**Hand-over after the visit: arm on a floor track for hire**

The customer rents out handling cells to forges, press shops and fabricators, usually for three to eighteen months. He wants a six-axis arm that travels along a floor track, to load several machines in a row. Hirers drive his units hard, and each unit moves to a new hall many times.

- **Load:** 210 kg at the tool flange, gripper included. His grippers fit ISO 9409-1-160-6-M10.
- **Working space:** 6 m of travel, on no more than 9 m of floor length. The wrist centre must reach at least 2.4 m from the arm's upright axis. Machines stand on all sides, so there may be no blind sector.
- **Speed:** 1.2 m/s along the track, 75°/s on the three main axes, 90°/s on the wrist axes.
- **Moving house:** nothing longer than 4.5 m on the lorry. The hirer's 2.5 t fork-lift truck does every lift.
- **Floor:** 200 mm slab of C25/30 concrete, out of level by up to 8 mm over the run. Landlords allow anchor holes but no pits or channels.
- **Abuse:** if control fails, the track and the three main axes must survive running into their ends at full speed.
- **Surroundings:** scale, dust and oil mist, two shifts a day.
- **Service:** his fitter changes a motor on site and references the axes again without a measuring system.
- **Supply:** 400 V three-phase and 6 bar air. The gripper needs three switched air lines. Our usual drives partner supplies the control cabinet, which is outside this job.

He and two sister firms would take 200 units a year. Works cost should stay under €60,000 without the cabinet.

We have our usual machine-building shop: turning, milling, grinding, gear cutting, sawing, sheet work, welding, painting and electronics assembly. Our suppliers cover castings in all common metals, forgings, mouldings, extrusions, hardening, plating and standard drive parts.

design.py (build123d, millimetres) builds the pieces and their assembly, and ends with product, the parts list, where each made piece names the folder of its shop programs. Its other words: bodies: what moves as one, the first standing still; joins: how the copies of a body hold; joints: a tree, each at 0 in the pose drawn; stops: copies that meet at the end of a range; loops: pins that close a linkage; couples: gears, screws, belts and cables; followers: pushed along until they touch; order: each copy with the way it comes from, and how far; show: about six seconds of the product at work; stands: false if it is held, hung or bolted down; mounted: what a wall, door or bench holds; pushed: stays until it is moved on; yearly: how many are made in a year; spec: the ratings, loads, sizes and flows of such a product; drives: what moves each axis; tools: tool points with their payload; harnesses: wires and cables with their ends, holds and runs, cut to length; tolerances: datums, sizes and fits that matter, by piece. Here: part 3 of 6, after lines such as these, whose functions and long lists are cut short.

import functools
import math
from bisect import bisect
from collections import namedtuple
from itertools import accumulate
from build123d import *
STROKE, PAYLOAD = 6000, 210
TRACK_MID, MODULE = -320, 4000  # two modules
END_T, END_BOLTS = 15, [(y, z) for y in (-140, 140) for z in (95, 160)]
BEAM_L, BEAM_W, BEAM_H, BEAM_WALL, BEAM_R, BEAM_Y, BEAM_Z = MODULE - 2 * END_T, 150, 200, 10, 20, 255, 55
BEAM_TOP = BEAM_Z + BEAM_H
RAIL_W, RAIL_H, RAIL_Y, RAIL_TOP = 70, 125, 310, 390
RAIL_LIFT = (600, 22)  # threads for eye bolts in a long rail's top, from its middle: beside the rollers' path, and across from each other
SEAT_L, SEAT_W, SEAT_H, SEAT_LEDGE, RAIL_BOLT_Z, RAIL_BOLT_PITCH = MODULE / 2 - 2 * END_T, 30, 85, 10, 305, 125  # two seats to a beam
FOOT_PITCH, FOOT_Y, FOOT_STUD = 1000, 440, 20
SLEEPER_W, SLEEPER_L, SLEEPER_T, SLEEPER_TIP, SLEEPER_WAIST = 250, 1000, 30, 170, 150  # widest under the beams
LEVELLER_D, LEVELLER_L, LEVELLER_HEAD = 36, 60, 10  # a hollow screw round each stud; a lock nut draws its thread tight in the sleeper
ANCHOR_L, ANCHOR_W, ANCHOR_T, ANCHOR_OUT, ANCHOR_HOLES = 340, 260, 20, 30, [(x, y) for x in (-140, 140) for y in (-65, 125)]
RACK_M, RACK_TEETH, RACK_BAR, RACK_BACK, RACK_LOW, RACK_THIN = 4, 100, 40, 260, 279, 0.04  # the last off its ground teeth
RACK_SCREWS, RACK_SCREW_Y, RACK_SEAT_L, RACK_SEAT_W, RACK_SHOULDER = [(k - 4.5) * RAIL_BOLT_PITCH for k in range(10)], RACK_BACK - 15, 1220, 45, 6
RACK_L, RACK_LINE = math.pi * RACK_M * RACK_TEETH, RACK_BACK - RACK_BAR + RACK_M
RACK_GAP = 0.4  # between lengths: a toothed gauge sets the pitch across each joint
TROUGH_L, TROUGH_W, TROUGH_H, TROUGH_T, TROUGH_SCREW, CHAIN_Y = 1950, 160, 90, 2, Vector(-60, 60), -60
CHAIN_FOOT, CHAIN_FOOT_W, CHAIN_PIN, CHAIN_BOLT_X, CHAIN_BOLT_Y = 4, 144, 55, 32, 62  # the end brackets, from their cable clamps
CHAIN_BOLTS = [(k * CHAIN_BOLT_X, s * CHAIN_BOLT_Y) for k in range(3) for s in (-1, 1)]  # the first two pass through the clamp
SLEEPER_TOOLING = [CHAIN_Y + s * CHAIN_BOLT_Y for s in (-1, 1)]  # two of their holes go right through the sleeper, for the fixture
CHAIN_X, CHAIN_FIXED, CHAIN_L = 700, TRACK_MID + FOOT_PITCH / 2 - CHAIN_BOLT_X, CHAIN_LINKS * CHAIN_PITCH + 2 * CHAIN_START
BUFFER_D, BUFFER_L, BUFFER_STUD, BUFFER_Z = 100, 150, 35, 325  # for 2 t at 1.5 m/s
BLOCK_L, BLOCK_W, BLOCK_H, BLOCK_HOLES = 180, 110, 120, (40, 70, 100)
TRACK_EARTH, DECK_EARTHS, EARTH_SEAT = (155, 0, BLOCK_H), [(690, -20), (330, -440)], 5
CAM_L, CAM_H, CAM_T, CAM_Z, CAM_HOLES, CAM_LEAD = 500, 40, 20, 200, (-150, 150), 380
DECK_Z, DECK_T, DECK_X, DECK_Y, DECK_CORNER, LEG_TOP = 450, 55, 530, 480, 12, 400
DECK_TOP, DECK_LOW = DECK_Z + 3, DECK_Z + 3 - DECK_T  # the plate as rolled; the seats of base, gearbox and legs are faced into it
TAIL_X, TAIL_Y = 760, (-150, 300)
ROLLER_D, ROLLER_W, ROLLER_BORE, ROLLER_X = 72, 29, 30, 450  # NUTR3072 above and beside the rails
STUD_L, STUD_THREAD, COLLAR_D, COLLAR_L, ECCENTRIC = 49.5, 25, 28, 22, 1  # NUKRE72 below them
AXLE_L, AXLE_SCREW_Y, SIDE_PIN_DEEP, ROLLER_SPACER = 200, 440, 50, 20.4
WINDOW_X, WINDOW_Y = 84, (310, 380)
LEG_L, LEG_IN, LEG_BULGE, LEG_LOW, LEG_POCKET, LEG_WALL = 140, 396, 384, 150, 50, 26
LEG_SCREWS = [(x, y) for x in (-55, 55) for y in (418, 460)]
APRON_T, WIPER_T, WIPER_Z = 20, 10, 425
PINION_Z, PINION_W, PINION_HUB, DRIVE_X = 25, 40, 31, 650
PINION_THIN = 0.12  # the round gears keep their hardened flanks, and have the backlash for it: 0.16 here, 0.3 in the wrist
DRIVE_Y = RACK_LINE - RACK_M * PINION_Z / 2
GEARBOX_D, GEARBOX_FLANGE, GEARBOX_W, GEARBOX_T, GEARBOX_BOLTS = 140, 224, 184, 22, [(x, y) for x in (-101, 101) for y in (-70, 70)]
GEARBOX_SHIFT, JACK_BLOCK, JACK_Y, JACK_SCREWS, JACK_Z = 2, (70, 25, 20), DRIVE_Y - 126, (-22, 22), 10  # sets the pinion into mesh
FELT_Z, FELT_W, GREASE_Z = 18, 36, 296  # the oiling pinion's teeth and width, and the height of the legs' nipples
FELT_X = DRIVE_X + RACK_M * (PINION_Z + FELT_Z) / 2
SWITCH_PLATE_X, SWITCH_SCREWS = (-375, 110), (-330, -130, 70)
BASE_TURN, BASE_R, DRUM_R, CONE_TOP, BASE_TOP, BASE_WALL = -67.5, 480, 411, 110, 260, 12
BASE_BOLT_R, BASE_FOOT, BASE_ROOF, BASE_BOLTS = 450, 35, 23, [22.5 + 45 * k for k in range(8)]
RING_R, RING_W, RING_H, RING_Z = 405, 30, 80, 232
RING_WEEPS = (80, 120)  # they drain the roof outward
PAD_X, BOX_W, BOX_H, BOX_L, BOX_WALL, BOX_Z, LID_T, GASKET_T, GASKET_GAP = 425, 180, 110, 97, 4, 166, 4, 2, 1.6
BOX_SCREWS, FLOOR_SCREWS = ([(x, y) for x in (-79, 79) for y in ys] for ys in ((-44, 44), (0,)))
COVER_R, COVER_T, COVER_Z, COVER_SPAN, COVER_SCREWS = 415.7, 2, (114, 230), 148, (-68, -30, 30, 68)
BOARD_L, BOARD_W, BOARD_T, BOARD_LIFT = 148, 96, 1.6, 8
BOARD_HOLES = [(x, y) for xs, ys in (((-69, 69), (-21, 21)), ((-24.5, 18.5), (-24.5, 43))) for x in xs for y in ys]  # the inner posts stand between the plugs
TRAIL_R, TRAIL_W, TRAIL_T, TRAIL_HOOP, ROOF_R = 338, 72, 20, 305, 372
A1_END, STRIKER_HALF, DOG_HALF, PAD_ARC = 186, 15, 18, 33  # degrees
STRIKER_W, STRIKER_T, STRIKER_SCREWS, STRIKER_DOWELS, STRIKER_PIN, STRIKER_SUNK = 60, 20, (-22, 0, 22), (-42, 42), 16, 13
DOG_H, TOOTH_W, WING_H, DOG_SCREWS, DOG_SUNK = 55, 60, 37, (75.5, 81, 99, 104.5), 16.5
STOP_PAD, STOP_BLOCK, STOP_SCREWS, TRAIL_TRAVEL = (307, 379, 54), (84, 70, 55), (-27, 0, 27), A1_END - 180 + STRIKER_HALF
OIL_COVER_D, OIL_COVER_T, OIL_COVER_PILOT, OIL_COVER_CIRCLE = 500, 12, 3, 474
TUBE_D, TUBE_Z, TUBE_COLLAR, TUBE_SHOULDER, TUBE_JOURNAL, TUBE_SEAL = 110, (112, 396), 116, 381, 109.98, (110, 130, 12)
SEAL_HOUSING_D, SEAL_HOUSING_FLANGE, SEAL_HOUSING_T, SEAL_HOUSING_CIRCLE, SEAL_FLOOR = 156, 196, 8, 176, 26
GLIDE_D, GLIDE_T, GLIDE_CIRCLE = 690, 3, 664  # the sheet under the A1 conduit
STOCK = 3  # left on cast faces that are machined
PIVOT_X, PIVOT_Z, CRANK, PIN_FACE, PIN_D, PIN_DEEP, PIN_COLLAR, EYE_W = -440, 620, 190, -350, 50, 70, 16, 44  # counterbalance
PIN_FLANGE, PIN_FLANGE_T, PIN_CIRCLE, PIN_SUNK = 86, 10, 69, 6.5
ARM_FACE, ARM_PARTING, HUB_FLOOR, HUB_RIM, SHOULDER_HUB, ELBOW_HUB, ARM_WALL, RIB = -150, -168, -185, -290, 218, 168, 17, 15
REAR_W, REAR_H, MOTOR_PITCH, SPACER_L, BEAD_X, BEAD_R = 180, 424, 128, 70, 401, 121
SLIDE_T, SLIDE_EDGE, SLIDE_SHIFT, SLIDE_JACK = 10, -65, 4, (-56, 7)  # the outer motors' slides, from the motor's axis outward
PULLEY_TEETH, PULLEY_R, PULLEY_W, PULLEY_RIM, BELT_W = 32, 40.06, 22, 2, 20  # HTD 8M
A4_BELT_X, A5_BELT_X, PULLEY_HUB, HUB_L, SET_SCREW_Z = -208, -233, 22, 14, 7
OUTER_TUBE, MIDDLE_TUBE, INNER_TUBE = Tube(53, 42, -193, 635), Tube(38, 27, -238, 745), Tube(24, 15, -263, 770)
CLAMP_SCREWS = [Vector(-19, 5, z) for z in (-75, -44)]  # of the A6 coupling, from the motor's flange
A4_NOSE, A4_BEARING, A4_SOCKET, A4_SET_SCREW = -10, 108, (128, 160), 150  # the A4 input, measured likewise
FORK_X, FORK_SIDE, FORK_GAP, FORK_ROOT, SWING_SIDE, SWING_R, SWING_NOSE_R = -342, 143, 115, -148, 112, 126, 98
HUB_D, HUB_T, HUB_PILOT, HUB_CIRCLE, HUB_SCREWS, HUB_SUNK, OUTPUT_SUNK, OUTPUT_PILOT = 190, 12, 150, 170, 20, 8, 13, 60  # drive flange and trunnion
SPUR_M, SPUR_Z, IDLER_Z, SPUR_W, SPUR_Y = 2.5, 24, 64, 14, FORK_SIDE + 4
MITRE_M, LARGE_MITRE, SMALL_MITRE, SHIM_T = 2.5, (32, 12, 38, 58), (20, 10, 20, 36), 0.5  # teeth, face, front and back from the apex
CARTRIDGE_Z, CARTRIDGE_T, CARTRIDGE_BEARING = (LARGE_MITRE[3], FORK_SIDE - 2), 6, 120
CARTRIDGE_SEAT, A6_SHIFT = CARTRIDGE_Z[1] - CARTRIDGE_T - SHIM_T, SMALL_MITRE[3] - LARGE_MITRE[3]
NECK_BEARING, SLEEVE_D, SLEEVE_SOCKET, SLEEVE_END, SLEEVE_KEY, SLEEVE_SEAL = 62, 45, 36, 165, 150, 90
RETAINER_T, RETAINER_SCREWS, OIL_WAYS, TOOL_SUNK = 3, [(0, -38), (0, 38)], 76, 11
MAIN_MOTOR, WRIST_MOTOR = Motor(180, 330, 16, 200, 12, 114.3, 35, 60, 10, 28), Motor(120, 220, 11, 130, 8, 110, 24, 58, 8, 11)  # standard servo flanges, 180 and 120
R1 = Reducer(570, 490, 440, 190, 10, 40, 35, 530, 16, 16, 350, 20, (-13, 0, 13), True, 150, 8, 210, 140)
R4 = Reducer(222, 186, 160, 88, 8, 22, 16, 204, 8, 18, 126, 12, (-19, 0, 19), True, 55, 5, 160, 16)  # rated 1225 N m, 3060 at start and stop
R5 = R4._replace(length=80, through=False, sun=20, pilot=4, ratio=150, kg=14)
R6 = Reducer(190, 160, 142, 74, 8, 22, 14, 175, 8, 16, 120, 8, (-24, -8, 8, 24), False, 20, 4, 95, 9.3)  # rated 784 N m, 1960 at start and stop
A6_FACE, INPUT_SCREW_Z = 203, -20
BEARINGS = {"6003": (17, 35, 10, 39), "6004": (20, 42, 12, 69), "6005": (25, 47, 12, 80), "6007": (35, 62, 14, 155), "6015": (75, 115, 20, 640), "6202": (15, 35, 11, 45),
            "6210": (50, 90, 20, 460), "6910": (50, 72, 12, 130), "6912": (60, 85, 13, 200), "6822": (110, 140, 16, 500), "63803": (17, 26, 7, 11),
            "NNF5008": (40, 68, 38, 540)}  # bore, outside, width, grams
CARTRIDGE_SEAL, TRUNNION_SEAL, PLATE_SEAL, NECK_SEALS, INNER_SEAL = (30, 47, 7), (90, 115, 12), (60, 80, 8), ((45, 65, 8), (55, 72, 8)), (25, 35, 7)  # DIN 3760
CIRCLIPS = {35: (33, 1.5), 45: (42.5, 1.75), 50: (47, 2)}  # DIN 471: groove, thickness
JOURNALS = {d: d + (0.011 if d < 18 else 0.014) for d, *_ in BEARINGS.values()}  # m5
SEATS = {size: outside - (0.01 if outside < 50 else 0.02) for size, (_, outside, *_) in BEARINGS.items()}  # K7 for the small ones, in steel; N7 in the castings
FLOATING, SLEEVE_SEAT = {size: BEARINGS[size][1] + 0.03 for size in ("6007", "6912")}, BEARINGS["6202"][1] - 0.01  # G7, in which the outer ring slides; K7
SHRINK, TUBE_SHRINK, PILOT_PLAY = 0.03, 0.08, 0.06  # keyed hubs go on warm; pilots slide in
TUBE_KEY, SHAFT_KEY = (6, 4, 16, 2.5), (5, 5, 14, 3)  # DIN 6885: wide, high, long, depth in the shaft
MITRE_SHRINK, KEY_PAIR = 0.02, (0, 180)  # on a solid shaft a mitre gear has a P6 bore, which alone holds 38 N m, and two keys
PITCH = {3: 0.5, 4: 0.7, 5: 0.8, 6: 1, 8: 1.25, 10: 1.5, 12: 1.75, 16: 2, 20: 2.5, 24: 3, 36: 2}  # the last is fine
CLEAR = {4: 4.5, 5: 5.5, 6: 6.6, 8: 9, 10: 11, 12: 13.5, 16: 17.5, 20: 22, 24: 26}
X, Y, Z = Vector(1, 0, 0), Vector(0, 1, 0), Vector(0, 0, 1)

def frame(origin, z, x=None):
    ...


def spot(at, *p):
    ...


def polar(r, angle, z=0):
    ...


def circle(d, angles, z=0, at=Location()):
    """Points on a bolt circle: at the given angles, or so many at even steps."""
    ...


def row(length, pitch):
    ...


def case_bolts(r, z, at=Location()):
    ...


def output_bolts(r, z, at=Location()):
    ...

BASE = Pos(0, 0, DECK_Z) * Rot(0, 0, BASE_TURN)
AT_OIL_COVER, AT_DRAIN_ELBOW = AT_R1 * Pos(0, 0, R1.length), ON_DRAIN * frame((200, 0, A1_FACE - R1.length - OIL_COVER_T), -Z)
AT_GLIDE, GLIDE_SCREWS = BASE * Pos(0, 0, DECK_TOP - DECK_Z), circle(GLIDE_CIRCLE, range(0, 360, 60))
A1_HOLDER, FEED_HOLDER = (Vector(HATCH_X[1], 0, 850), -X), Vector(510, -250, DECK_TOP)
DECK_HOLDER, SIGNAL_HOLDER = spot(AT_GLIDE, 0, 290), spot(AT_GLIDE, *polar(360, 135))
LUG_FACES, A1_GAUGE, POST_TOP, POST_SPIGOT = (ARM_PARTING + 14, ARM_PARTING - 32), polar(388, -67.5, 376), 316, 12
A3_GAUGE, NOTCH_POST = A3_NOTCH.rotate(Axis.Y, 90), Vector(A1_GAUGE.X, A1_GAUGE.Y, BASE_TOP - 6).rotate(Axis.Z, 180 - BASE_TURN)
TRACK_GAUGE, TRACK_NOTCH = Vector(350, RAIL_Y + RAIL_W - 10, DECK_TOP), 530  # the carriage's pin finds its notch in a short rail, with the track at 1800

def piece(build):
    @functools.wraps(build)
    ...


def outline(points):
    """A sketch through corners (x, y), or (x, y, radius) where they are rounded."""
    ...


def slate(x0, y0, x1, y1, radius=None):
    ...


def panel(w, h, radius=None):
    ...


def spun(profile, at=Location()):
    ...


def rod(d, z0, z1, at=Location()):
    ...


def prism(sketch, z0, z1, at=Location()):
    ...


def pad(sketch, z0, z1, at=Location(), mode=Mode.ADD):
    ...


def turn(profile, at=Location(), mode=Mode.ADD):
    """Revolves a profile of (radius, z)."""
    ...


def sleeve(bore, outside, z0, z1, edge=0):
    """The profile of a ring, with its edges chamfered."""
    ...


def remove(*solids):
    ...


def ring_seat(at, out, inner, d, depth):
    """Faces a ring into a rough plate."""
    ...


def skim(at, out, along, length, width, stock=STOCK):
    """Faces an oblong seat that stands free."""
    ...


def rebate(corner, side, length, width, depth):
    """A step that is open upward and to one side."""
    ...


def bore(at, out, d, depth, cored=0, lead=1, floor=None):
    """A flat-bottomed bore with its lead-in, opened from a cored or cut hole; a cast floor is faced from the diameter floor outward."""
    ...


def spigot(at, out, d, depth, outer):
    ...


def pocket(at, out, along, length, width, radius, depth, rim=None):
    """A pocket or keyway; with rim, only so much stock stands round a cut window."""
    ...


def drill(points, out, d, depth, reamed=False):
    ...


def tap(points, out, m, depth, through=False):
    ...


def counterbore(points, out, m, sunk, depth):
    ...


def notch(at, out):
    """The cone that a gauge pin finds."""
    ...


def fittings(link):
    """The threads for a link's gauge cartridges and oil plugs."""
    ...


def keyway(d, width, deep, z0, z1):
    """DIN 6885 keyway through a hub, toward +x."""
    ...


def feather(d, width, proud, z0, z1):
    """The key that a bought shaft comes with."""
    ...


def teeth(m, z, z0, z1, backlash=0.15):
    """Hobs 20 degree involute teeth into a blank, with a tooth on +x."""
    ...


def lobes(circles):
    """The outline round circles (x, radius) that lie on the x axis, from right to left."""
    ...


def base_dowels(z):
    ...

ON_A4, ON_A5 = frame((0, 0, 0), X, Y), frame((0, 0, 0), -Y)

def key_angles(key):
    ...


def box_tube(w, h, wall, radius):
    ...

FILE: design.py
@piece
def make_balancer_pin():
    r, journal, end = (PIN_D + 0.05) / 2, JOURNALS[40] / 2, PIN_COLLAR + BEARINGS["NNF5008"][2] - 0.5
    with BuildPart() as p:
        turn([(0, -PIN_DEEP), (r - 1, -PIN_DEEP), (r, 3 - PIN_DEEP), (r, 0), (PIN_FLANGE / 2, 0), (PIN_FLANGE / 2, PIN_FLANGE_T), (24, PIN_FLANGE_T), (24, PIN_COLLAR),
              (journal, PIN_COLLAR), (journal, end - 1), (journal - 1, end), (0, end)])
        counterbore(circle(PIN_CIRCLE, 4, PIN_FLANGE_T), Z, 6, PIN_SUNK, PIN_FLANGE_T)
        tap([(0, 0, end)], Z, 12, 24)
    return p.part


@piece
def make_pin_washer():
    with BuildPart() as p:
        turn(sleeve(CLEAR[12], 48, 0, 6))
    return p.part


@piece
def make_cable_tube():
    """Pressed into the column up to its collar. Its lower end slides into a bearing beside the seal, whose land is hardened."""
    (low, high), inside, seat, journal = TUBE_Z, TUBE_D / 2 - 5, (TUBE_D + TUBE_SHRINK) / 2, TUBE_JOURNAL / 2
    with BuildPart() as p:
        turn([(inside + 1, low), (journal - 1, low), (journal, low + 3), (journal, low + 40), (TUBE_D / 2 + 1.5, low + 44), (TUBE_D / 2 + 1.5, TUBE_SHOULDER - 10), (TUBE_COLLAR / 2, TUBE_SHOULDER - 8),
              (TUBE_COLLAR / 2, TUBE_SHOULDER), (seat, TUBE_SHOULDER), (seat, high - 1), (seat - 1, high), (inside + 1, high), (inside, high - 1), (inside, low + 1)])
    return p.part


@piece
def make_oil_cover():
    """Its pilot enters the reducer's case."""
    top, thick = (0, 0, -OIL_COVER_PILOT), OIL_COVER_T + OIL_COVER_PILOT
    with BuildPart() as p:
        add(rod(OIL_COVER_D, -OIL_COVER_PILOT, OIL_COVER_T))
        spigot(top, -Z, 2 * race(R1)[1] - PILOT_PLAY, OIL_COVER_PILOT, OIL_COVER_D + 2)
        bore(top, -Z, SEAL_HOUSING_D, thick + 0.5, SEAL_HOUSING_D - 4)
        drill(circle(OIL_COVER_CIRCLE, 16, OIL_COVER_T), Z, CLEAR[6], OIL_COVER_T)
        tap(circle(SEAL_HOUSING_CIRCLE, 8, OIL_COVER_T), Z, 6, thick, through=True)
        tap([(AT_OIL_COVER.inverse() * AT_DRAIN_ELBOW).position], Z, 12, thick, through=True)
    return p.part


@piece
def make_seal_housing():
    """Its bearing keeps the cable tube true to the lip seal, which the oil presses on to a shoulder. Measured as the oil cover is."""
    top, r, seat, seal, flange = -OIL_COVER_PILOT, (SEAL_HOUSING_D - PILOT_PLAY) / 2, SEATS["6822"] / 2, TUBE_SEAL[1] / 2, OIL_COVER_T + SEAL_HOUSING_T
    shoulder, lip = top + BEARINGS["6822"][2], TUBE_D / 2 + 4
    with BuildPart() as p:
        turn([(seat + 1, top), (r - 1, top), (r, top + 1), (r, OIL_COVER_T), (SEAL_HOUSING_FLANGE / 2, OIL_COVER_T), (SEAL_HOUSING_FLANGE / 2, flange), (r, flange), (r, SEAL_FLOOR + 3),
              (lip, SEAL_FLOOR + 3), (lip, SEAL_FLOOR), (seal, SEAL_FLOOR), (seal, shoulder + 1), (seal + 0.5, shoulder), (seat, shoulder), (seat, top + 1)])
        drill(circle(SEAL_HOUSING_CIRCLE, 8, flange), Z, CLEAR[6], SEAL_HOUSING_T)
    return p.part


@piece
def make_glide_sheet():
    holder_at = (AT_GLIDE.inverse() * Pos(DECK_HOLDER)).position
    with BuildPart() as p:
        add(rod(GLIDE_D, 0, GLIDE_T))
        remove(rod(26, 0, GLIDE_T, Pos(holder_at.X, holder_at.Y)), *(rod(CLEAR[6], 0, GLIDE_T, Pos(at)) for at in GLIDE_SCREWS))
    return p.part


def sector(inner, outer, half):
    """A piece of a ring round the A1 axis, so many degrees to each side of +y."""
    arcs = [[polar(r, 90 + a) for a in (-half, 0, half)] for r in (inner, outer)]
    return Face(Wire([*(Edge.make_three_point_arc(*arc) for arc in arcs), *(Edge.make_line(arcs[0][k], arcs[1][k]) for k in (0, 2))]))


def dog_outline():
    return sector(TRAIL_R - TRAIL_W / 2, TRAIL_R + TRAIL_W / 2, DOG_HALF)


@piece
def make_trailing_ring():
    with BuildPart() as p:
        turn(sleeve(R1.flange + 0.8, 2 * TRAIL_HOOP, 0, TRAIL_T))
        pad(dog_outline(), 0, TRAIL_T)
        tap(circle(2 * TRAIL_R, DOG_SCREWS, TRAIL_T), Z, 16, TRAIL_T, through=True)
    return p.part


@piece
def make_stop_dog():
    """It cannot tip: the striker lies over one wing as it meets the tooth, and the base's roof bears the other."""
    with BuildPart() as p:
        pad(dog_outline(), 0, DOG_H)
        for s in (-1, 1):
            rebate((s * TOOTH_W / 2, TRAIL_R - 8, WING_H), X * s, 92, 88, DOG_H - WING_H)
        counterbore(circle(2 * TRAIL_R, DOG_SCREWS, WING_H), Z, 16, DOG_SUNK, WING_H)
    return p.part


@piece
def make_stop_pad():
    """Polyurethane bar of 90 Shore A. Two are glued end to end in the channel between the rings, which keeps them from buckling."""
    inner, outer, high = STOP_PAD
    with BuildPart() as p:
        pad(outline([(s * r * math.tan(math.radians(PAD_ARC / 4)), r) for s, r in ((-1, inner), (1, inner), (1, outer), (-1, outer))]), 0, high)
    return p.part


@piece
def make_stop_block():
    with BuildPart() as p:
        pad(panel(*STOP_BLOCK[:2]), 0, STOP_BLOCK[2])
        tap([(x, 0, 0) for x in STOP_SCREWS], -Z, 16, 29)
    return p.part


def striker_end(y):
    """Half its length: each end lies flat on the dog's tooth."""
    return (TRAIL_R + y) * math.tan(math.radians(STRIKER_HALF)) - TOOTH_W / 2 / math.cos(math.radians(STRIKER_HALF))


@piece
def make_striker():
    with BuildPart() as p:
        pad(outline([(sx * striker_end(sy * STRIKER_W / 2), sy * STRIKER_W / 2) for sx, sy in ((-1, -1), (1, -1), (1, 1), (-1, 1))]), -STRIKER_T, 0)
        counterbore([(x, 0, -STRIKER_T) for x in STRIKER_SCREWS], -Z, 12, STRIKER_SUNK, STRIKER_T)
        drill([(x, 0, -STRIKER_T) for x in STRIKER_DOWELS], -Z, STRIKER_PIN, STRIKER_T + 1, reamed=True)
    return p.part


@piece
def make_notch_post():
    high, r = POST_TOP - NOTCH_POST.Z, (POST_SPIGOT + 0.04) / 2
    with BuildPart() as p:
        turn([(0, -13), (r - 0.5, -13), (r, -12), (r, 0), (10, 0), (10, high - 1), (9, high), (0, high)])
        notch((0, 0, high), Z)
    return p.part


@piece
def make_cam_ring():
    """A rolled hoop; its butt weld is left out"""
    with BuildPart() as p:
        revolve(Plane.XZ * slate(RING_R - STOCK, 0, RING_R + RING_W, RING_H, 5), Axis.Z)
        bore((0, 0, 0), -Z, 2 * RING_R, BASE_TOP - 4 - RING_Z, 2 * (RING_R - STOCK), lead=0)
        for a in (45, 135, 225, 315):
            tap([polar(RING_R + RING_W, a, 12)], polar(1, a), 10, RING_W + 1, through=True)
        for a in RING_WEEPS:
            drill([polar(RING_R + RING_W, a, BASE_TOP - 3 - RING_Z)], polar(1, a), 6, RING_W + STOCK + 1)
    return p.part


@piece
def make_base_cover():
    with BuildPart() as p:
        revolve(Rot(0, 0, -COVER_SPAN / 2) * (Plane.XZ * slate(COVER_R, COVER_Z[0], COVER_R + COVER_T, COVER_Z[1])), Axis.Z, COVER_SPAN)
        remove(*(rod(7, COVER_R - 2, COVER_R + 4, frame((0, 0, sum(COVER_Z) / 2), polar(1, a))) for a in COVER_SCREWS))
    return p.part


@piece
def make_base_box():
    with BuildPart() as p:
        pad(box_tube(BOX_W, BOX_H, BOX_WALL, 8), 0, BOX_L)
    return p.part


def gasket(opening, holes):
    with BuildPart() as p:
        pad(panel(BOX_W + 2, BOX_H + 2, 8), 0, GASKET_T)
        remove(prism(opening, 0, GASKET_T), *(rod(CLEAR[6], 0, GASKET_T, Pos(*at)) for at in holes))
    return p.part


@piece
def make_box_gasket():
    return gasket(panel(140, 80, 16), BOX_SCREWS + FLOOR_SCREWS)


@piece
def make_lid_gasket():
    return gasket(panel(146, 94, 6), BOX_SCREWS)


MOTOR_SOCKET, DATA_SOCKET, AIR_SOCKET, LID_EARTH = (0, 24), (52, -22), (0, -22), (-48, -26)
SOCKET_CUTOUT, SOCKET_SCREWS, HOOD_GLANDS = (112, 35), [(x, y) for x in (-65, 65) for y in (-16, 16)], (48, 80, 112)  # heavy-duty connector, size 24 B
ENTRIES, ENTRY_T, ENTRY_SCREWS = {"motors": ((0, 18), 34), "data": (DATA_SOCKET, 10), "air": (AIR_SOCKET, 8)}, 16, [(x, y) for x in (-40, 40) for y in (-36, 36)]  # place and bore
PANEL_SOCKETS, PANEL_SOCKET_ENDS = [*((x, y) for y in (18, -18) for x in (18, -14, -46)), (48, 0)], (-10, 14)


def box_lid(*openings):
    pad(panel(BOX_W, BOX_H, 8), 0, LID_T)
    remove(*(rod(CLEAR[6], 0, LID_T, Pos(*at)) for at in BOX_SCREWS), *openings)


def box_floor(*openings):
    with BuildPart() as p:
        box_lid(*(rod(CLEAR[6], 0, LID_T, Pos(*at)) for at in FLOOR_SCREWS), *openings)
    return p.part


@piece
def make_socket_floor():
    plate = box_floor(prism(outline([(-26, -29, 6), (62, -29, 6), (62, 4, 6), (26, 4, 6), (26, 38, 10), (-26, 38, 10)]), 0, LID_T))
    with BuildPart() as p:
        add(plate)
        tap([(x, y, LID_T) for x, y in ENTRY_SCREWS], Z, 5, LID_T, through=True)
    return p.part


@piece
def make_board_floor():
    return box_floor(*(rod(16.5, 0, LID_T, Pos(*at)) for at in PANEL_SOCKETS))


@piece
def make_socket_lid():
    with BuildPart() as p:
        box_lid(prism(panel(*SOCKET_CUTOUT, 2), 0, LID_T, Pos(*MOTOR_SOCKET)), *(rod(d, 0, LID_T, Pos(*at)) for d, at in ((20.5, DATA_SOCKET), (20.5, AIR_SOCKET), (CLEAR[8], LID_EARTH))))
        tap([spot(Pos(*MOTOR_SOCKET), x, y, LID_T) for x, y in SOCKET_SCREWS], Z, 4, LID_T, through=True)
    return p.part


@piece
def make_board_lid():
    with BuildPart() as p:
        box_lid()
        tap([(-x, y, 0) for x, y in BOARD_HOLES], -Z, 3, LID_T, through=True)
    return p.part


@piece
def make_resolver_board():
    with BuildPart() as p:
        pad(panel(BOARD_L, BOARD_W), 0, BOARD_T)
        remove(*(rod(3.2, 0, BOARD_T, Pos(*at)) for at in BOARD_HOLES))
    return p.part


# ---- Track
BUFFER_X = STROKE / 2 + DECK_X + BUFFER_L  # the blocks' faces, from the middle of the track
CAM_X = STROKE / 2 + CAM_L / 2 - CAM_LEAD


def beam_section():
    pad(box_tube(BEAM_W, BEAM_H, BEAM_WALL, BEAM_R), -BEAM_L / 2, BEAM_L / 2, ON_A4)


@piece
def make_near_beam():
    with BuildPart() as p:
        beam_section()
        tap([(s * (CAM_X - MODULE / 2) + x, BEAM_W / 2, CAM_Z - BEAM_Z - BEAM_H / 2) for s in (-1, 1) for x in CAM_HOLES], Y, 8, BEAM_WALL, through=True)
    return p.part


@piece
def make_far_beam():
    with BuildPart() as p:
        beam_section()
    return p.part


@piece
def make_rail_seat():
    """The rail's back face and its ledge are milled on the welded module, so both rails are straight and parallel. y = 0 is that face, z = 0 the beam."""
    ledge = RAIL_TOP - RAIL_H - BEAM_TOP
    with BuildPart() as p:
        pad(slate(-SEAT_L / 2, -SEAT_LEDGE, SEAT_L / 2, SEAT_W), 0, SEAT_H)
        rebate((0, 0, ledge), -Y, SEAT_L, SEAT_LEDGE, SEAT_H - ledge)
        stations = row(MODULE / 2, RAIL_BOLT_PITCH) + [s * (BUFFER_X + x - 0.75 * MODULE) for s in (-1, 1) for x in BLOCK_HOLES]
        tap([(x, 0, RAIL_BOLT_Z - BEAM_TOP) for x in stations], -Y, 16, SEAT_W, through=True)
    return p.part


@piece
def make_rack_seat():
    """Floor and shoulder are milled in the same clamping as the rail seats."""
    floor, wide = RACK_LOW - BEAM_TOP, RACK_SEAT_W - RACK_SHOULDER
    with BuildPart() as p:
        pad(slate(-RACK_SEAT_L / 2, -wide, RACK_SEAT_L / 2, RACK_SHOULDER), 0, floor + RACK_SHOULDER)
        rebate((0, 0, floor), -Y, RACK_SEAT_L, wide, RACK_SHOULDER)
        tap([(x, RACK_SCREW_Y - RACK_BACK, floor) for x in RACK_SCREWS], Z, 10, floor, through=True)
    return p.part


def rail(length):
    with BuildPart() as p:
        pad(panel(RAIL_W, RAIL_H, 3), -length / 2, length / 2, ON_A4)
        drill([(x, -RAIL_W / 2, RAIL_BOLT_Z - RAIL_TOP + RAIL_H / 2) for x in row(length, RAIL_BOLT_PITCH)], -Y, CLEAR[16], RAIL_W)
    return p.part


@piece
def make_long_rail():
    bar = rail(MODULE)
    with BuildPart() as p:
        add(bar)
        tap([(s * RAIL_LIFT[0], s * RAIL_LIFT[1], RAIL_H / 2) for s in (-1, 1)], Z, 10, 20)
    return p.part


@piece
def make_short_rail():
    bar = rail(MODULE / 2)
    with BuildPart() as p:
        add(bar)
        notch((TRACK_NOTCH, RAIL_Y + RAIL_W / 2 - TRACK_GAUGE.Y, RAIL_H / 2), Z)
    return p.part


@piece
def make_rack():
    """The teeth point to -y, with a gap at each end. Back, sides, ends and flanks are ground after hardening."""
    lean, pitch, line = math.tan(math.radians(20)), math.pi * RACK_M, RACK_M - RACK_BAR / 2
    gap = outline([(s * (pitch / 4 + RACK_THIN / 2 - y * lean), line + y) for s, y in ((-1, -RACK_M - 1), (1, -RACK_M - 1), (1, 1.25 * RACK_M), (-1, 1.25 * RACK_M))])
    with BuildPart() as p:
        Box(RACK_L - RACK_GAP, RACK_BAR, RACK_BAR)
        remove(*(prism(gap, -RACK_BAR, RACK_BAR, Pos(k * pitch - RACK_L / 2, 0)) for k in range(RACK_TEETH + 1)))
        drill([(x, RACK_SCREW_Y - RACK_BACK + RACK_BAR / 2, RACK_BAR / 2) for x in RACK_SCREWS], Z, CLEAR[10], RACK_BAR)
    return p.part


@piece
def make_end_plate():
    """One to a beam's end, so that the energy chain passes between them."""
    inside, outside, ear = BEAM_Y - BEAM_W / 2, BEAM_Y + BEAM_W / 2, 112
    with BuildPart() as p:
        pad(outline([(y, z, 10) for y, z in ((outside, BEAM_Z), (outside, BEAM_TOP - 2), (inside, BEAM_TOP - 2), (inside, 195), (ear, 195), (ear, BEAM_Z))]), 0, END_T)
        remove(*(rod(CLEAR[20], 0, END_T, Pos(y, z)) for y, z in END_BOLTS if y > 0))
    return p.part


@piece
def make_sleeper():
    with BuildPart() as p:
        side = [(SLEEPER_WAIST / 2, 100), (SLEEPER_W / 2, BEAM_Y - BEAM_W / 2), (SLEEPER_W / 2, BEAM_Y + BEAM_W / 2 + 10), (SLEEPER_TIP / 2, FOOT_Y - 50), (SLEEPER_TIP / 2, SLEEPER_L / 2, 10)]
        side += [(-c[0], *c[1:]) for c in side[::-1]]
        pad(outline(side + [(-c[0], -c[1], *c[2:]) for c in side]), 0, SLEEPER_T)
        tap([(0, y, SLEEPER_T) for y in (-FOOT_Y, FOOT_Y)], Z, LEVELLER_D, SLEEPER_T, through=True)
        tap([TROUGH_SCREW + (0, CHAIN_Y, SLEEPER_T)], Z, 6, 14)
        drill([(0, y, SLEEPER_T) for y in SLEEPER_TOOLING], Z, 8 - PITCH[8], SLEEPER_T)
        tap([(x - CHAIN_BOLT_X, CHAIN_Y + y, SLEEPER_T) for x, y in CHAIN_BOLTS], Z, 8, 18)
    return p.part


@piece
def make_anchor_plate():
    with BuildPart() as p:
        pad(panel(ANCHOR_L, ANCHOR_W, 10), 0, ANCHOR_T, Pos(0, ANCHOR_OUT))
        remove(*(rod(18, 0, ANCHOR_T, Pos(*at)) for at in ANCHOR_HOLES))
        tap([(0, 0, ANCHOR_T)], Z, FOOT_STUD, ANCHOR_T, through=True)
    return p.part


TROUGH_X = TROUGH_L / 2 + 2  # either side of the middle of its module
TROUGH_HOLES = [(x - math.copysign(TROUGH_X, x) + TROUGH_SCREW.X, TROUGH_SCREW.Y, CLEAR[6]) for x in row(MODULE, FOOT_PITCH)]
TROUGH_HOLES += [(CHAIN_FIXED + x - TRACK_MID - MODULE / 2 + TROUGH_X, y, CLEAR[8]) for x, y in CHAIN_BOLTS]


@piece
def make_trough():
    w, t = TROUGH_W / 2, TROUGH_T
    with BuildPart() as p:
        pad(outline([(-w, TROUGH_H), (-w, 0, 2 * t), (w, 0, 2 * t), (w, TROUGH_H), (w - t, TROUGH_H), (w - t, t, t), (t - w, t, t), (t - w, TROUGH_H)]), -TROUGH_L / 2, TROUGH_L / 2, ON_A4)
        remove(*(rod(d, 0, t, Pos(x, y)) for x, y, d in TROUGH_HOLES))
    return p.part


@piece
def make_buffer_block():
    with BuildPart() as p:
        pad(slate(0, -BLOCK_W / 2, BLOCK_L, BLOCK_W / 2), 0, BLOCK_H)
        drill([(x, BLOCK_W / 2, RAIL_BOLT_Z - BEAM_TOP) for x in BLOCK_HOLES], Y, CLEAR[16], BLOCK_W)
        tap([(0, 0, BUFFER_Z - BEAM_TOP)], -X, 12, BUFFER_STUD + 3)
        tap([TRACK_EARTH], Z, 8, 16)
    return p.part


@piece
def make_limit_cam():
    with BuildPart() as p:
        pad(outline([(-CAM_L / 2, -CAM_H / 2), (CAM_L / 2, -CAM_H / 2), (CAM_L / 2, 5), (CAM_L / 2 - 30, CAM_H / 2), (30 - CAM_L / 2, CAM_H / 2), (-CAM_L / 2, 5)]), 0, CAM_T)
        drill([(x, 0, CAM_T) for x in CAM_HOLES], Z, CLEAR[8], CAM_T)
    return p.part


# ---- Carriage
CORNERS = [(sx, sy) for sx in (-1, 1) for sy in (-1, 1)]
ROLLER_PLAY, GUARD_SCREW_Y, DECK_DRAINS = 0.05, 40 - DECK_Y, [(x, y) for x in (-250, 250) for y in (-250, 250)]
TOP_ROLLER_Z, LOW_ROLLER_Z = RAIL_TOP + ROLLER_D / 2, RAIL_TOP - RAIL_H - ROLLER_D / 2 - ROLLER_PLAY
SIDE_ROLLER_Y, TAIL_END = RAIL_Y + RAIL_W + ROLLER_D / 2 + ROLLER_PLAY, TAIL_X + 20
CAP_SCREWS, WIPER_SCREWS, SWITCH_Y, SWITCH_HOLES = (-50, 50), (-24, 24), BEAM_W / 2 - BEAM_Y + 15, (-45, 45)
LEG_SEAT_X, LEG_SEAT_Y, LEG_SEAT_L, LEG_SEAT_W = ROLLER_X + 5, LEG_IN + 45, LEG_L + 26, 104


def deck_outline():
    return outline([(-DECK_X, -DECK_Y, DECK_CORNER), (DECK_X, -DECK_Y, DECK_CORNER), (DECK_X, TAIL_Y[0], 30), (TAIL_END, TAIL_Y[0], 30), (TAIL_END, TAIL_Y[1], 30), (DECK_X, TAIL_Y[1]),
                    (DECK_X, DECK_Y, DECK_CORNER), (-DECK_X, DECK_Y, DECK_CORNER)])


def deck_window():
    return slate(DECK_X - 50, CHAIN_Y - 40, DECK_X + 75, CHAIN_Y + 50, 30)


@piece
def make_deck():
    with BuildPart() as p:
        pad(deck_outline(), DECK_LOW, DECK_TOP)
        pad(deck_window(), DECK_LOW, DECK_TOP, mode=Mode.SUBTRACT)
        ring_seat((0, 0, DECK_Z), Z, 810, 2 * BASE_R + 8, DECK_TOP - DECK_Z)
        pocket((DRIVE_X, DRIVE_Y, DECK_TOP), Z, X, GEARBOX_FLANGE + 6, GEARBOX_W + 10, 11, DECK_TOP - DECK_Z)
        bore((DRIVE_X, DRIVE_Y, DECK_Z), Z, GEARBOX_D + 2 * GEARBOX_SHIFT, DECK_Z - DECK_LOW + 0.5, GEARBOX_D - 4)
        tap([(DRIVE_X + x, DRIVE_Y + y, DECK_Z) for x, y in GEARBOX_BOLTS], Z, 12, 24)
        tap(circle(2 * BASE_BOLT_R, BASE_BOLTS, 0, BASE), Z, 24, DECK_Z - DECK_LOW, through=True)
        drill([spot(BASE, *at) for at in base_dowels(0)], Z, 20, DECK_Z - DECK_LOW, reamed=True)
        drill([(x, y, DECK_TOP) for x, y in DECK_DRAINS], Z, 8, DECK_T)
        for sx, sy in CORNERS:
            middle = Vector(sx * ROLLER_X, sy * sum(WINDOW_Y) / 2, DECK_TOP)
            pocket(middle, Z, Y, WINDOW_Y[1] - WINDOW_Y[0], WINDOW_X, 9, DECK_T + 0.5, rim=1.5)
            pocket((sx * LEG_SEAT_X, sy * LEG_SEAT_Y, DECK_LOW), -Z, X, LEG_SEAT_L, LEG_SEAT_W, 11, LEG_TOP - DECK_LOW)
            tap([middle + X * x for x in CAP_SCREWS], Z, 6, 12)
            counterbore([(sx * ROLLER_X + x, sy * y, DECK_TOP) for x, y in LEG_SCREWS], Z, 16, 17, DECK_T)
            drill([(sx * ROLLER_X, sy * DECK_Y, TOP_ROLLER_Z)], Y * sy, ROLLER_BORE, AXLE_L + 2, reamed=True)
            tap([(sx * ROLLER_X, sy * AXLE_SCREW_Y, DECK_TOP)], Z, 8, 13, through=True)
            tap([(sx * DECK_X, sy * (RAIL_Y + RAIL_W / 2) + y, WIPER_Z) for y in WIPER_SCREWS], X * sx, 6, 13)
        tap([(x, GUARD_SCREW_Y, DECK_LOW) for x in SWITCH_SCREWS] + [(x, SWITCH_Y, DECK_LOW) for x in SWITCH_HOLES], -Z, 6, 14)
        tap([DECK_HOLDER, SIGNAL_HOLDER, FEED_HOLDER], Z, 12, 20)
        tap([spot(AT_GLIDE, *at) for at in GLIDE_SCREWS], Z, 6, 14)
        tap([(*at, DECK_TOP) for at in (*DECK_EARTHS, *((DRIVE_X + x, JACK_Y) for x in JACK_SCREWS))], Z, 8, 16)
        tap([(CHAIN_X + x, CHAIN_Y + y, DECK_LOW) for x, y in CHAIN_BOLTS], -Z, 8, 20)
        tap([(FELT_X, DRIVE_Y, DECK_LOW)], -Z, 12, 26)
        fittings("carriage")
        oil_way((TAIL_END, DRIVE_Y, WIPER_Z), X, TAIL_END - FELT_X)
    return p.part


def oil_way(at, out, depth):
    """A passage with the thread for its nipple or lubricator."""
    drill([at], out, 12 - PITCH[12], depth)
    tap([at], out, 12, 14)


@piece
def make_jack_block():
    length, width, high = JACK_BLOCK
    with BuildPart() as p:
        pad(panel(length, width), 0, high)
        drill([(x, 0, high) for x in JACK_SCREWS], Z, CLEAR[8], high)
        tap([(0, -width / 2, JACK_Z)], -Y, 10, width, through=True)
    return p.part


@piece
def make_apron():
    rack, seat = RACK_BACK - RACK_BAR - 6, BEAM_TOP + SEAT_H + 6
    with BuildPart() as p:
        pad(outline([(-304, DECK_LOW), (-304, seat, 8), (-264, seat, 8), (-264, BEAM_TOP + 6, 8), (-150, BEAM_TOP + 6, 8), (-110, 210, 20), (130, 210, 20), (170, BEAM_TOP + 6, 8),
                     (rack, BEAM_TOP + 6, 8), (rack, seat, 8), (304, seat, 8), (304, DECK_LOW)]), -APRON_T / 2, APRON_T / 2)
        remove(rod(30, -APRON_T, APRON_T, Pos(CHAIN_Y, DECK_LOW - 40)))
    return p.part


@piece
def make_leg():
    with BuildPart() as p:
        pad(outline([(LEG_IN, LEG_TOP), (LEG_IN, 284), (LEG_BULGE, 272), (LEG_BULGE, 196, 10), (414, LEG_LOW, 10), (DECK_Y - 14, LEG_LOW, 10), (DECK_Y, 230, 40), (DECK_Y, LEG_TOP)]),
            -LEG_L / 2, LEG_L / 2, ON_A4)
        skim((0, (LEG_IN + DECK_Y) / 2, LEG_TOP), Z, X, LEG_L + 2, DECK_Y - LEG_IN + 4)
        bore((0, SIDE_ROLLER_Y, LEG_TOP), Z, ROLLER_D + 6, LEG_POCKET, lead=0)
        drill([(0, SIDE_ROLLER_Y, LEG_TOP - LEG_POCKET)], Z, ROLLER_BORE, SIDE_PIN_DEEP, reamed=True)
        tap([(x, y, LEG_TOP) for x, y in LEG_SCREWS], Z, 16, 32)
        bore((0, DECK_Y, LOW_ROLLER_Z), Y, 54, DECK_Y - LEG_BULGE - LEG_WALL, lead=0)
        drill([(0, LEG_BULGE, LOW_ROLLER_Z)], -Y, COLLAR_D, LEG_WALL, reamed=True)
        oil_way((0, DECK_Y, GREASE_Z), Y, DECK_Y - SIDE_ROLLER_Y)
    return p.part


def roller_pin(length, roller):
    """Grease comes out under the middle of the roller."""
    r = (ROLLER_BORE - 0.02) / 2
    turn([(0, 0), (r - 1, 0), (r, 1), (r, length - 1), (r - 1, length), (0, length)])
    drill([(r + 0.5, 0, roller)], X, 4, r - 1)


@piece
def make_roller_axle():
    """The nipple's thread takes the puller too."""
    deep = DECK_Y - sum(WINDOW_Y) / 2
    with BuildPart() as p:
        roller_pin(AXLE_L, AXLE_L - deep)
        oil_way((0, 0, AXLE_L), Z, deep + 2)
    return p.part


@piece
def make_side_roller_pin():
    """Greased from below, with a thread for the puller on top."""
    length, roller = SIDE_PIN_DEEP + LEG_POCKET - 0.5, SIDE_PIN_DEEP + ROLLER_W / 2
    with BuildPart() as p:
        roller_pin(length, roller)
        drill([(0, 0, 0)], -Z, 8, roller + 2)
        tap([(0, 0, length)], Z, 10, 16)
    return p.part


@piece
def make_roller_spacer():
    with BuildPart() as p:
        turn(sleeve(ROLLER_BORE + 0.2, 38, 0, ROLLER_SPACER, 0.5))
    return p.part


@piece
def make_roller_cap():
    with BuildPart() as p:
        pad(panel(120, 100), 0, 20)
        pocket((0, 0, 0), -Z, Y, WINDOW_Y[1] - WINDOW_Y[0], WINDOW_X - 4, 9, 15)
        counterbore([(x, 0, 20) for x in CAP_SCREWS], Z, 6, 8, 20)
    return p.part


@piece
def make_wiper():
    """Pushed on to the rail's top and side in its wide holes."""
    r, top = RAIL_W / 2, RAIL_TOP - WIPER_Z
    with BuildPart() as p:
        pad(outline([(-r, top), (r, top), (r, top - 44), (r + 14, top - 44, 4), (r + 14, 14, 4), (-r, 14, 4)]), -WIPER_T / 2, WIPER_T / 2)
        remove(*(rod(7.5, -WIPER_T, WIPER_T, Pos(x, 0)) for x in WIPER_SCREWS))
    return p.part


@piece
def make_side_guard():
    t, y = TROUGH_T, -DECK_Y + 12
    with BuildPart() as p:
        pad(outline([(y + 50, 0), (y, 0, 2 * t), (y, -112), (y + t, -112), (y + t, -t, t), (y + 50, -t)]), *SWITCH_PLATE_X, ON_A4)
        remove(*(rod(CLEAR[6], -t, 0, Pos(x, GUARD_SCREW_Y)) for x in SWITCH_SCREWS))
    return p.part

@piece
def make_track_pinion():
    tip, top = RACK_M * (PINION_Z / 2 + 1), PINION_W + HUB_L
    with BuildPart() as p:
        turn([(21, 0), (tip - 1, 0), (tip, 1), (tip, PINION_W - 1), (tip - 1, PINION_W), (PINION_HUB, PINION_W), (PINION_HUB, top), (21, top), (20 - SHRINK / 2, top - 1), (20 - SHRINK / 2, 1)])
        keyway(40, 12, 3.3, 0, top)
        tap([(-PINION_HUB, 0, top - SET_SCREW_Z)], -X, 8, PINION_HUB - 19, through=True)
        teeth(RACK_M, PINION_Z, 0, PINION_W, PINION_THIN)
    return p.part


# ---- Bought: servo motors. z = 0 is the flange, the shaft points to -z, the sockets to +x
def motor_socket(m, side):
    return Vector(m.side / 2 + 18, side * 0.16 * m.side, 0.72 * m.length)


def make_motor_housing(m):
    s, n = m.side, m.length
    with BuildPart() as p:
        pad(panel(s, s, 0.07 * s), 0, 0.14 * n)
        pad(panel(s - 6, s - 6, 0.07 * s), 0, 0.6 * n)
        pad(panel(s, s, 0.07 * s), 0.6 * n, 0.86 * n)
        remove(*(rod(0.27 * s, m.flange, n, Pos(at)) for at in circle(1.23 * s, 4)))
        turn([(0, 0.86 * n), (0.46 * s, 0.86 * n), (0.44 * s, n, 6), (0, n)])
        add([rod(m.spigot, -4, 0), *(rod(26, -20, 0, frame(motor_socket(m, side), X)) for side in (-1, 1))])
        turn([(0, -4), (m.shaft / 2 + 6, -4), (m.shaft / 2 + 6, 0), (m.shaft, 0), (m.shaft, 0.07 * n), (0.42 * s, 0.07 * n), (0.42 * s, 0.78 * n), (m.shaft, 0.78 * n),
              (m.shaft, 0.84 * n), (0.3 * s, 0.84 * n), (0.3 * s, 0.97 * n), (0, 0.97 * n)], mode=Mode.SUBTRACT)
        remove(*(rod(CLEAR[m.screw], 0, m.flange, Pos(at)) for at in circle(m.circle, 4)), *(rod(21, -1, 0, frame(motor_socket(m, side), X)) for side in (-1, 1)))
    return p.part


def ring(profile):
    with BuildPart() as p:
        turn(profile)
    return p.part


def make_motor_stator(m):
    return ring([(r * m.side, z * m.length) for r, z in ((0.24, 0.16), (0.27, 0.16), (0.28, 0.1), (0.37, 0.1), (0.38, 0.16), (0.42, 0.16), (0.42, 0.54), (0.38, 0.54),
                                                          (0.37, 0.6), (0.28, 0.6), (0.27, 0.54), (0.24, 0.54))])


def make_motor_rotor(m):
    with BuildPart() as p:
        add([rod(m.shaft, -m.reach, 0.94 * m.length), rod(0.48 * m.side - 2, 0.16 * m.length, 0.54 * m.length), rod(0.6 * m.side, 0.63 * m.length, 0.65 * m.length - 0.3)])
        feather(m.shaft, m.key, 3, 4 - m.reach, -12)
    return p.part


def make_motor_brake(m):
    return ring(sleeve(m.shaft + 12, 0.84 * m.side, 0.65 * m.length, 0.78 * m.length))


def make_motor_resolver(m):
    return ring(sleeve(m.shaft + 1, 0.6 * m.side, 0.87 * m.length, 0.93 * m.length))


def make_motor_bearing(m):
    return ring(sleeve(m.shaft + 0.1, 2 * m.shaft, 0, 0.06 * m.length))


def make_motor_seal(m):
    return ring(sleeve(m.shaft + 0.1, m.shaft + 12, -4, 0))


# ---- Bought: cycloidal reducers. z = 0 is the output face; teeth and pins are left out
def race(r):
    """Inner and outer radius of the main bearings, and the cranks' distance from the axis."""
    gap = round(0.02 * r.output)
    return r.output / 2 - gap - 1, r.output / 2 + gap, (r.output + r.sun) / 4 - 1


def cranks(r):
    return [Pos(polar(race(r)[2], a)) for a in (0, 120, 240)]


def posts(r, z0, z1, play=0):
    arc = Edge.make_three_point_arc(*(polar(r.out_circle / 2, a) for a in (r.out_angles[0], 0, r.out_angles[-1])))
    return [prism(Face(Wire([arc]).offset_2d(0.75 * r.out_screw + play)), z0, z1, Rot(0, 0, a)) for a in (60, 180, 300)]


def make_reducer_case(r):
    z0, z1, pilot = r.flange_at, r.flange_at + r.flange_t, (r.case - PILOT_PLAY) / 2
    with BuildPart() as p:
        turn([(race(r)[1], r.lip), (pilot - 1, r.lip), (pilot, r.lip + 1), (pilot, z0), (r.flange / 2, z0), (r.flange / 2, z1), (pilot, z1),
              (pilot, r.length - 1), (pilot - 1, r.length), (race(r)[1] + 0.5, r.length), (race(r)[1], r.length - 0.5)])
        remove(*(rod(CLEAR[r.screw], z0, z1, Pos(at)) for at in case_bolts(r, 0)), *(rod(6, r.length - 12, r.length, Pos(at)) for at in circle(OIL_COVER_CIRCLE, 16) if r is R1))
    return p.part


def output_depth(r):
    return 1.9 * r.out_screw


def make_reducer_carrier(r):
    n, seat = r.length, race(r)[0] - 0.05
    with BuildPart() as p:
        turn([(0, 0), (r.output / 2 - 1, 0), ((r.output - PILOT_PLAY) / 2, 1), ((r.output - PILOT_PLAY) / 2, r.pilot + 1), (r.output / 2, r.lip), (r.output / 2, 0.23 * n), (seat, 0.23 * n), (seat, 0.34 * n), (0, 0.34 * n)])
        add([*posts(r, 0.34 * n, 0.66 * n), rod(2 * seat, 0.66 * n, 0.8 * n), rod(r.output, 0.77 * n, 0.8 * n)])
        remove(rod(r.sun + 2, 0 if r.through or r is R5 else 0.3 * n, n), *(rod(0.1 * r.output, 0.22 * n, n, at) for at in cranks(r)))
        remove(*(rod(CLEAR[r.out_screw], 0, n, Pos(at)) if r.through else rod(r.out_screw, 0, output_depth(r), Pos(at)) for at in output_bolts(r, 0)))
        if r in (R5, R6):
            remove(rod(OUTPUT_PILOT, 0, r.pilot + 1), *(rod(8, 0, 0.34 * n, Pos(at)) for at in circle(OIL_WAYS, (60, 180, 300)) if r is R5))
    return p.part


def throw(r):
    return round(0.005 * r.output, 1)


def make_reducer_disc(r):
    with BuildPart() as p:
        turn(sleeve(r.sun + 2 * throw(r) + 4, 2 * (race(r)[1] - throw(r)) - 0.6, 0, 0.15 * r.length))
        remove(*posts(r, 0, r.length, throw(r) + 0.5), *(rod(0.15 * r.output, 0, r.length, at) for at in cranks(r)))
    return p.part


def make_reducer_crank(r):
    n = r.length
    with BuildPart() as p:
        add([rod(0.1 * r.output, 0.22 * n, 0.9 * n), rod(2 * race(r)[2] - r.sun - 0.6, 0.83 * n, 0.96 * n)])
        add([rod(0.15 * r.output, z * n, (z + 0.15) * n, Pos(side * throw(r), 0)) for side, z in ((1, 0.345), (-1, 0.505))])
    return p.part


def make_reducer_bearing(r):
    return ring(sleeve(2 * race(r)[0], 2 * race(r)[1], 0.05, 0.11 * r.length - 0.05))


def make_reducer_seal(r):
    inside, outside, back = r.output / 2, race(r)[1], r.lip + 0.07 * r.length
    lip = inside - 0.15 * (outside - inside)
    return ring([(inside + 1, r.lip), (outside, r.lip), (outside, back), (inside + 1, back), (lip, back - 1), (lip, back - 2)])


def motor_hub(z0, z1, screwed=True):
    """The keyed bore of a gear that sits on a main motor's shaft, and the thread of its set screw."""
    remove(rod(MAIN_MOTOR.shaft, z0, z1), *[rod(8, 0, 40, frame((0, 0, INPUT_SCREW_Z), -X))] * screwed)
    keyway(MAIN_MOTOR.shaft, MAIN_MOTOR.key, 3.3, z0, z1)


def make_a1_centre_gear():
    return ring([(60, -40), (140, -40), (140, -10), (R1.sun / 2, -10), (R1.sun / 2, 0.96 * R1.length), (60, 0.96 * R1.length)])


def make_a1_input():
    with BuildPart() as p:
        add(rod(69, -MAIN_MOTOR.reach, -10))
        motor_hub(-MAIN_MOTOR.reach, -10)
    return p.part


def sun_shaft(r, motor_y):
    """From the planets to the motor, whose flange is z = 0."""
    tip = ARM_FACE - r.pilot + 0.72 * r.length - motor_y
    with BuildPart() as p:
        add([rod(r.sun, tip, -10), rod(56, -MAIN_MOTOR.reach - 10, -10)])
        motor_hub(-MAIN_MOTOR.reach, -10)
    return p.part


def make_a4_input():
    (floor, end), inside, journal = A4_SOCKET, SLEEVE_D / 2 + 1, PLATE_SEAL[0] / 2
    with BuildPart() as p:
        turn([(inside, A4_NOSE), (R4.sun / 2 - 1, A4_NOSE), (R4.sun / 2, A4_NOSE + 2), (R4.sun / 2, A4_BEARING - 4), (33, A4_BEARING - 4), (33, A4_BEARING), (journal, A4_BEARING),
              (journal, end - 2), (journal - 1, end), (25, end), (25, floor - 1), (inside, floor - 1)])
        keyway(50, TUBE_KEY[0], 1.8, floor, end)
        remove(rod(6, 0, journal, frame((0, 0, A4_SET_SCREW), -X)))
    return p.part


def make_a5_input():
    end, face = SWING_SIDE - SPUR_Y - SPUR_W, SWING_SIDE - FORK_SIDE
    shoulder = face + 2 * BEARINGS["6005"][2]
    with BuildPart() as p:
        add([rod(R5.sun, end, R5.length - 1), rod(25, end + SPUR_W, shoulder), rod(30, shoulder, 0)])
        feather(R5.sun, 6, 2.5, end + 1, end + SPUR_W - 1)
    return p.part


def make_a6_input():
    """Measured as its cartridge is."""
    start, back, tip = SMALL_MITRE[2] + 0.5 - A6_SHIFT, CARTRIDGE_Z[0], A6_FACE - 0.8 * R6.length - A6_SHIFT
    waist, shoulder, land = back + BEARINGS["6004"][2], CARTRIDGE_BEARING + BEARINGS["6005"][2], CARTRIDGE_Z[1] + 2
    with BuildPart() as p:
        turn([(0, start), (7.5, start), (7.5, back + 0.5), (10, back + 0.5), (10, waist), (12, waist), (12, CARTRIDGE_BEARING - 1), (12.5, CARTRIDGE_BEARING), (12.5, shoulder),
              (14.4, shoulder), (15, shoulder + 2), (15, land), (R6.sun / 2, land), (R6.sun / 2, tip), (0, tip)])
        pad(panel(15 + 2 * (SHAFT_KEY[1] - SHAFT_KEY[3]), SHAFT_KEY[0]), start + 1, start + 1 + SHAFT_KEY[2])
        remove(rod(5, start, start + 10))
    return p.part


# ---- Bought: track gearbox. z = 0 is the deck's top
GEARBOX_LOW, PINION_LOW = RACK_LOW + RACK_BAR + 18 - DECK_Z, RACK_LOW + 3 - DECK_Z


def make_gearbox_housing():
    seat = MAIN_MOTOR.spigot / 2
    with BuildPart() as p:
        pad(panel(GEARBOX_FLANGE, GEARBOX_W, 10), 0, GEARBOX_T)
        add(rod(GEARBOX_D, GEARBOX_LOW, 0))
        turn([(0, GEARBOX_LOW), (25.05, GEARBOX_LOW), (25.05, -105), (seat, -105), (seat, GEARBOX_T), (0, GEARBOX_T)], mode=Mode.SUBTRACT)
        slot = lobes([(s * GEARBOX_SHIFT, CLEAR[12] / 2) for s in (1, -1)])
        remove(*(prism(slot, 0, GEARBOX_T, frame((*at, 0), Z, Y)) for at in GEARBOX_BOLTS), *(rod(12, 0, GEARBOX_T, Pos(at)) for at in circle(MAIN_MOTOR.circle, 4)))
    return p.part


def make_gearbox_output():
    top = PINION_LOW + PINION_W + HUB_L
    with BuildPart() as p:
        turn([(0, PINION_LOW), (20, PINION_LOW), (20, top), (29, top), (29, GEARBOX_LOW - 0.1), (25, GEARBOX_LOW - 0.1), (25, -104.9), (54, -104.9), (54, -88), (0, -88)])
        add([rod(d, z, -56, Pos(at)) for at in circle(64, 3) for d, z in ((20, -88), (49, -86))])
        feather(40, 12, 3, PINION_LOW + 2, top - 2)
    return p.part


def make_gearbox_sun():
    with BuildPart() as p:
        add([rod(14.4, -86, 0), rod(56, -50, GEARBOX_T - 10)])
        motor_hub(GEARBOX_T - MAIN_MOTOR.reach, GEARBOX_T - 10, screwed=False)
    return p.part


def make_felt_pinion():
    with BuildPart() as p:
        turn(sleeve(12.1, RACK_M * (FELT_Z + 2), 0, FELT_W))
        teeth(RACK_M, FELT_Z, 0, FELT_W, 0.3)
    return p.part


def make_felt_axle():
    """Hollow, it hangs from the deck; z = 0 is the felt pinion's underside."""
    top = DECK_LOW - DECK_Z - PINION_LOW - 2
    with BuildPart() as p:
        turn([(0, -4), (14, -4), (14, 0), (6, 0), (6, FELT_W + 0.3), (9, FELT_W + 0.3), (9, top), (6, top), (6, top + 14), (2, top + 14), (2, FELT_W / 2 - 2), (0, FELT_W / 2 - 2)])
        remove(rod(3, -7, 7, frame((0, 0, FELT_W / 2), X)))
    return p.part


def make_lubricator():
    return ring([(2, -10), (6, -10), (6, 0), (11, 0), (11, 10), (35, 28), (35, 92), (37, 92), (37, 108, 4), (0, 108), (0, 4), (2, 4)])


def make_nipple():
    with BuildPart() as p:
        turn([(0, -7), (6, -7), (6, 4), (2.4, 6), (2.4, 9), (3.3, 10), (2, 13), (0, 13)])
        pad(hexagon(14), 0, 4)
    return p.part


# ---- Bought: other units
def make_mitre(sizes, d, key):
    """A mitre gear with its apex at the origin and a tooth on +x."""
    z, face, front, back = sizes
    m, cone = MITRE_M, MITRE_M * z / math.sqrt(2)
    on = lambda h, k=1: (k * (cone + h) / math.sqrt(2), k * (cone - h) / math.sqrt(2))
    toe = 1 - face / cone
    flank = [(-1.4 * m, 1.0 * m), (-0.6 * m, 0.88 * m), (0, 0.72 * m), (0.5 * m, 0.52 * m), (m, 0.28 * m)]
    tooth = Solid.make_loft([Wire.make_polygon([(on(h, k)[0], k * w, on(h, k)[1]) for h, w in flank + [(h, -w) for h, w in flank[::-1]]]) for k in (toe + 0.005, 0.995)], ruled=True)
    heel, nose = on(-1.25 * m), on(-1.25 * m, toe)
    inside = (d - MITRE_SHRINK * (key is SHAFT_KEY)) / 2
    with BuildPart() as p:
        turn([(inside, max(front, nose[1])), (nose[0] - 1, max(front, nose[1])), nose, heel, (heel[0] - 3, heel[1] + 3), (d / 2 + 7, heel[1] + 3), (d / 2 + 7, back - 1),
              (d / 2 + 5.5, back), (d / 2 + 0.6, back), (inside, back - 0.6)])
        add([Rot(0, 0, k * 360 / z) * tooth for k in range(z)])
        remove(*(prism(slate(0, -key[0] / 2, d / 2 + key[1] - key[3] + 0.3, key[0] / 2), 0, back, Rot(0, 0, a)) for a in key_angles(key)))
    return p.part


def make_belt():
    """Without its teeth"""
    with BuildPart() as p:
        pad(lobes([(MOTOR_PITCH, PULLEY_R + 2.3), (0, PULLEY_R + 2.3)]), 0, BELT_W)
        pad(lobes([(MOTOR_PITCH, PULLEY_R), (0, PULLEY_R)]), 0, BELT_W, mode=Mode.SUBTRACT)
    return p.part


def make_slot_seal():
    """Squeezed between the motor plate and a slide."""
    with BuildPart() as p:
        pad(panel(WRIST_MOTOR.side, SLIDE_T), 0, 10)
    return p.part


def make_coupling():
    """z = 0 is the motor's flange. Each hub is slit opposite its keyway."""
    m, end = WRIST_MOTOR, -84
    with BuildPart() as p:
        turn([(m.shaft / 2, end), (28, end), (28, -62), (22, -62), (22, -58), (28, -58), (28, -30), (m.shaft / 2, -30)])
        keyway(m.shaft, m.key, 3.3, -m.reach, -30)
        keyway(INNER_TUBE.outside, TUBE_KEY[0], 1.8, end, -m.reach)
        remove(prism(slate(-30, -0.75, 0, 0.75), end, 0))
        remove(*(spun([(0, -30), (3, -30), (3, -5), (CLEAR[6] / 2, -5), (CLEAR[6] / 2, 0), (5.5, 0), (5.5, 25), (0, 25)], frame(at, Y)) for at in CLAMP_SCREWS))
    return p.part


def make_circlip(d):
    floor, thick = CIRCLIPS[d]
    with BuildPart() as p:
        turn(sleeve(floor, floor + 9, 0, thick))
        pad(slate(-d, -2, 0, 2), 0, thick, mode=Mode.SUBTRACT)
    return p.part


def make_key(key):
    with BuildPart() as p:
        pad(lobes([(s * (key[2] - key[0]) / 2, key[0] / 2) for s in (1, -1)]), -key[3], key[1] - key[3])
    return p.part


def make_bearing_ring(size, start, end):
    """The ring between two shares of the bearing's section. Where one ring floats, the row of balls that holds it is a bead on the outer ring"""
    d, big, wide, _ = BEARINGS[size]
    inside, outside = d + start * (big - d) + 0.1 * bool(start), d + end * (big - d)
    with BuildPart() as p:
        turn(sleeve(inside, outside, 0, wide, 0.4))
        if size in (*FLOATING, "6822"):
            with Locations((0, 0, wide / 2)):
                Torus((inside if start else outside) / 2 + wide / 8, wide / 4 - 0.05 * bool(start), mode=Mode.ADD if start else Mode.SUBTRACT)
    return p.part


def make_lip_seal(d, big, wide):
    return ring([(d / 2 + 2, 0), (big / 2 - 0.5, 0), (big / 2, 0.5), (big / 2, wide), (d / 2 + 2, wide), (d / 2 - 0.4, 0.3 * wide + 0.5), (d / 2 - 0.4, 0.3 * wide - 0.5)])


def make_grommet():
    seat = TUBE_D / 2 - 4.7
    return ring([(seat - 3, -14), (seat, -14), (seat, 0), (seat + 4, 0), (seat + 4, 6, 2), (seat - 5, 6, 4)])


def roller_race(inside, washer, wide):
    return [(inside, 0), (washer, 0), (washer, 3.5), (17, 3.5), (17, wide - 3.5), (washer, wide - 3.5), (washer, wide), (inside, wide)]


def make_roller_hub():
    with BuildPart() as p:
        turn(roller_race(ROLLER_BORE / 2, 19, ROLLER_W))
        remove(rod(ROLLER_BORE + 1, ROLLER_W / 2 - 2, ROLLER_W / 2 + 2), rod(3, 0, 20, frame((0, 0, ROLLER_W / 2), X)))
    return p.part
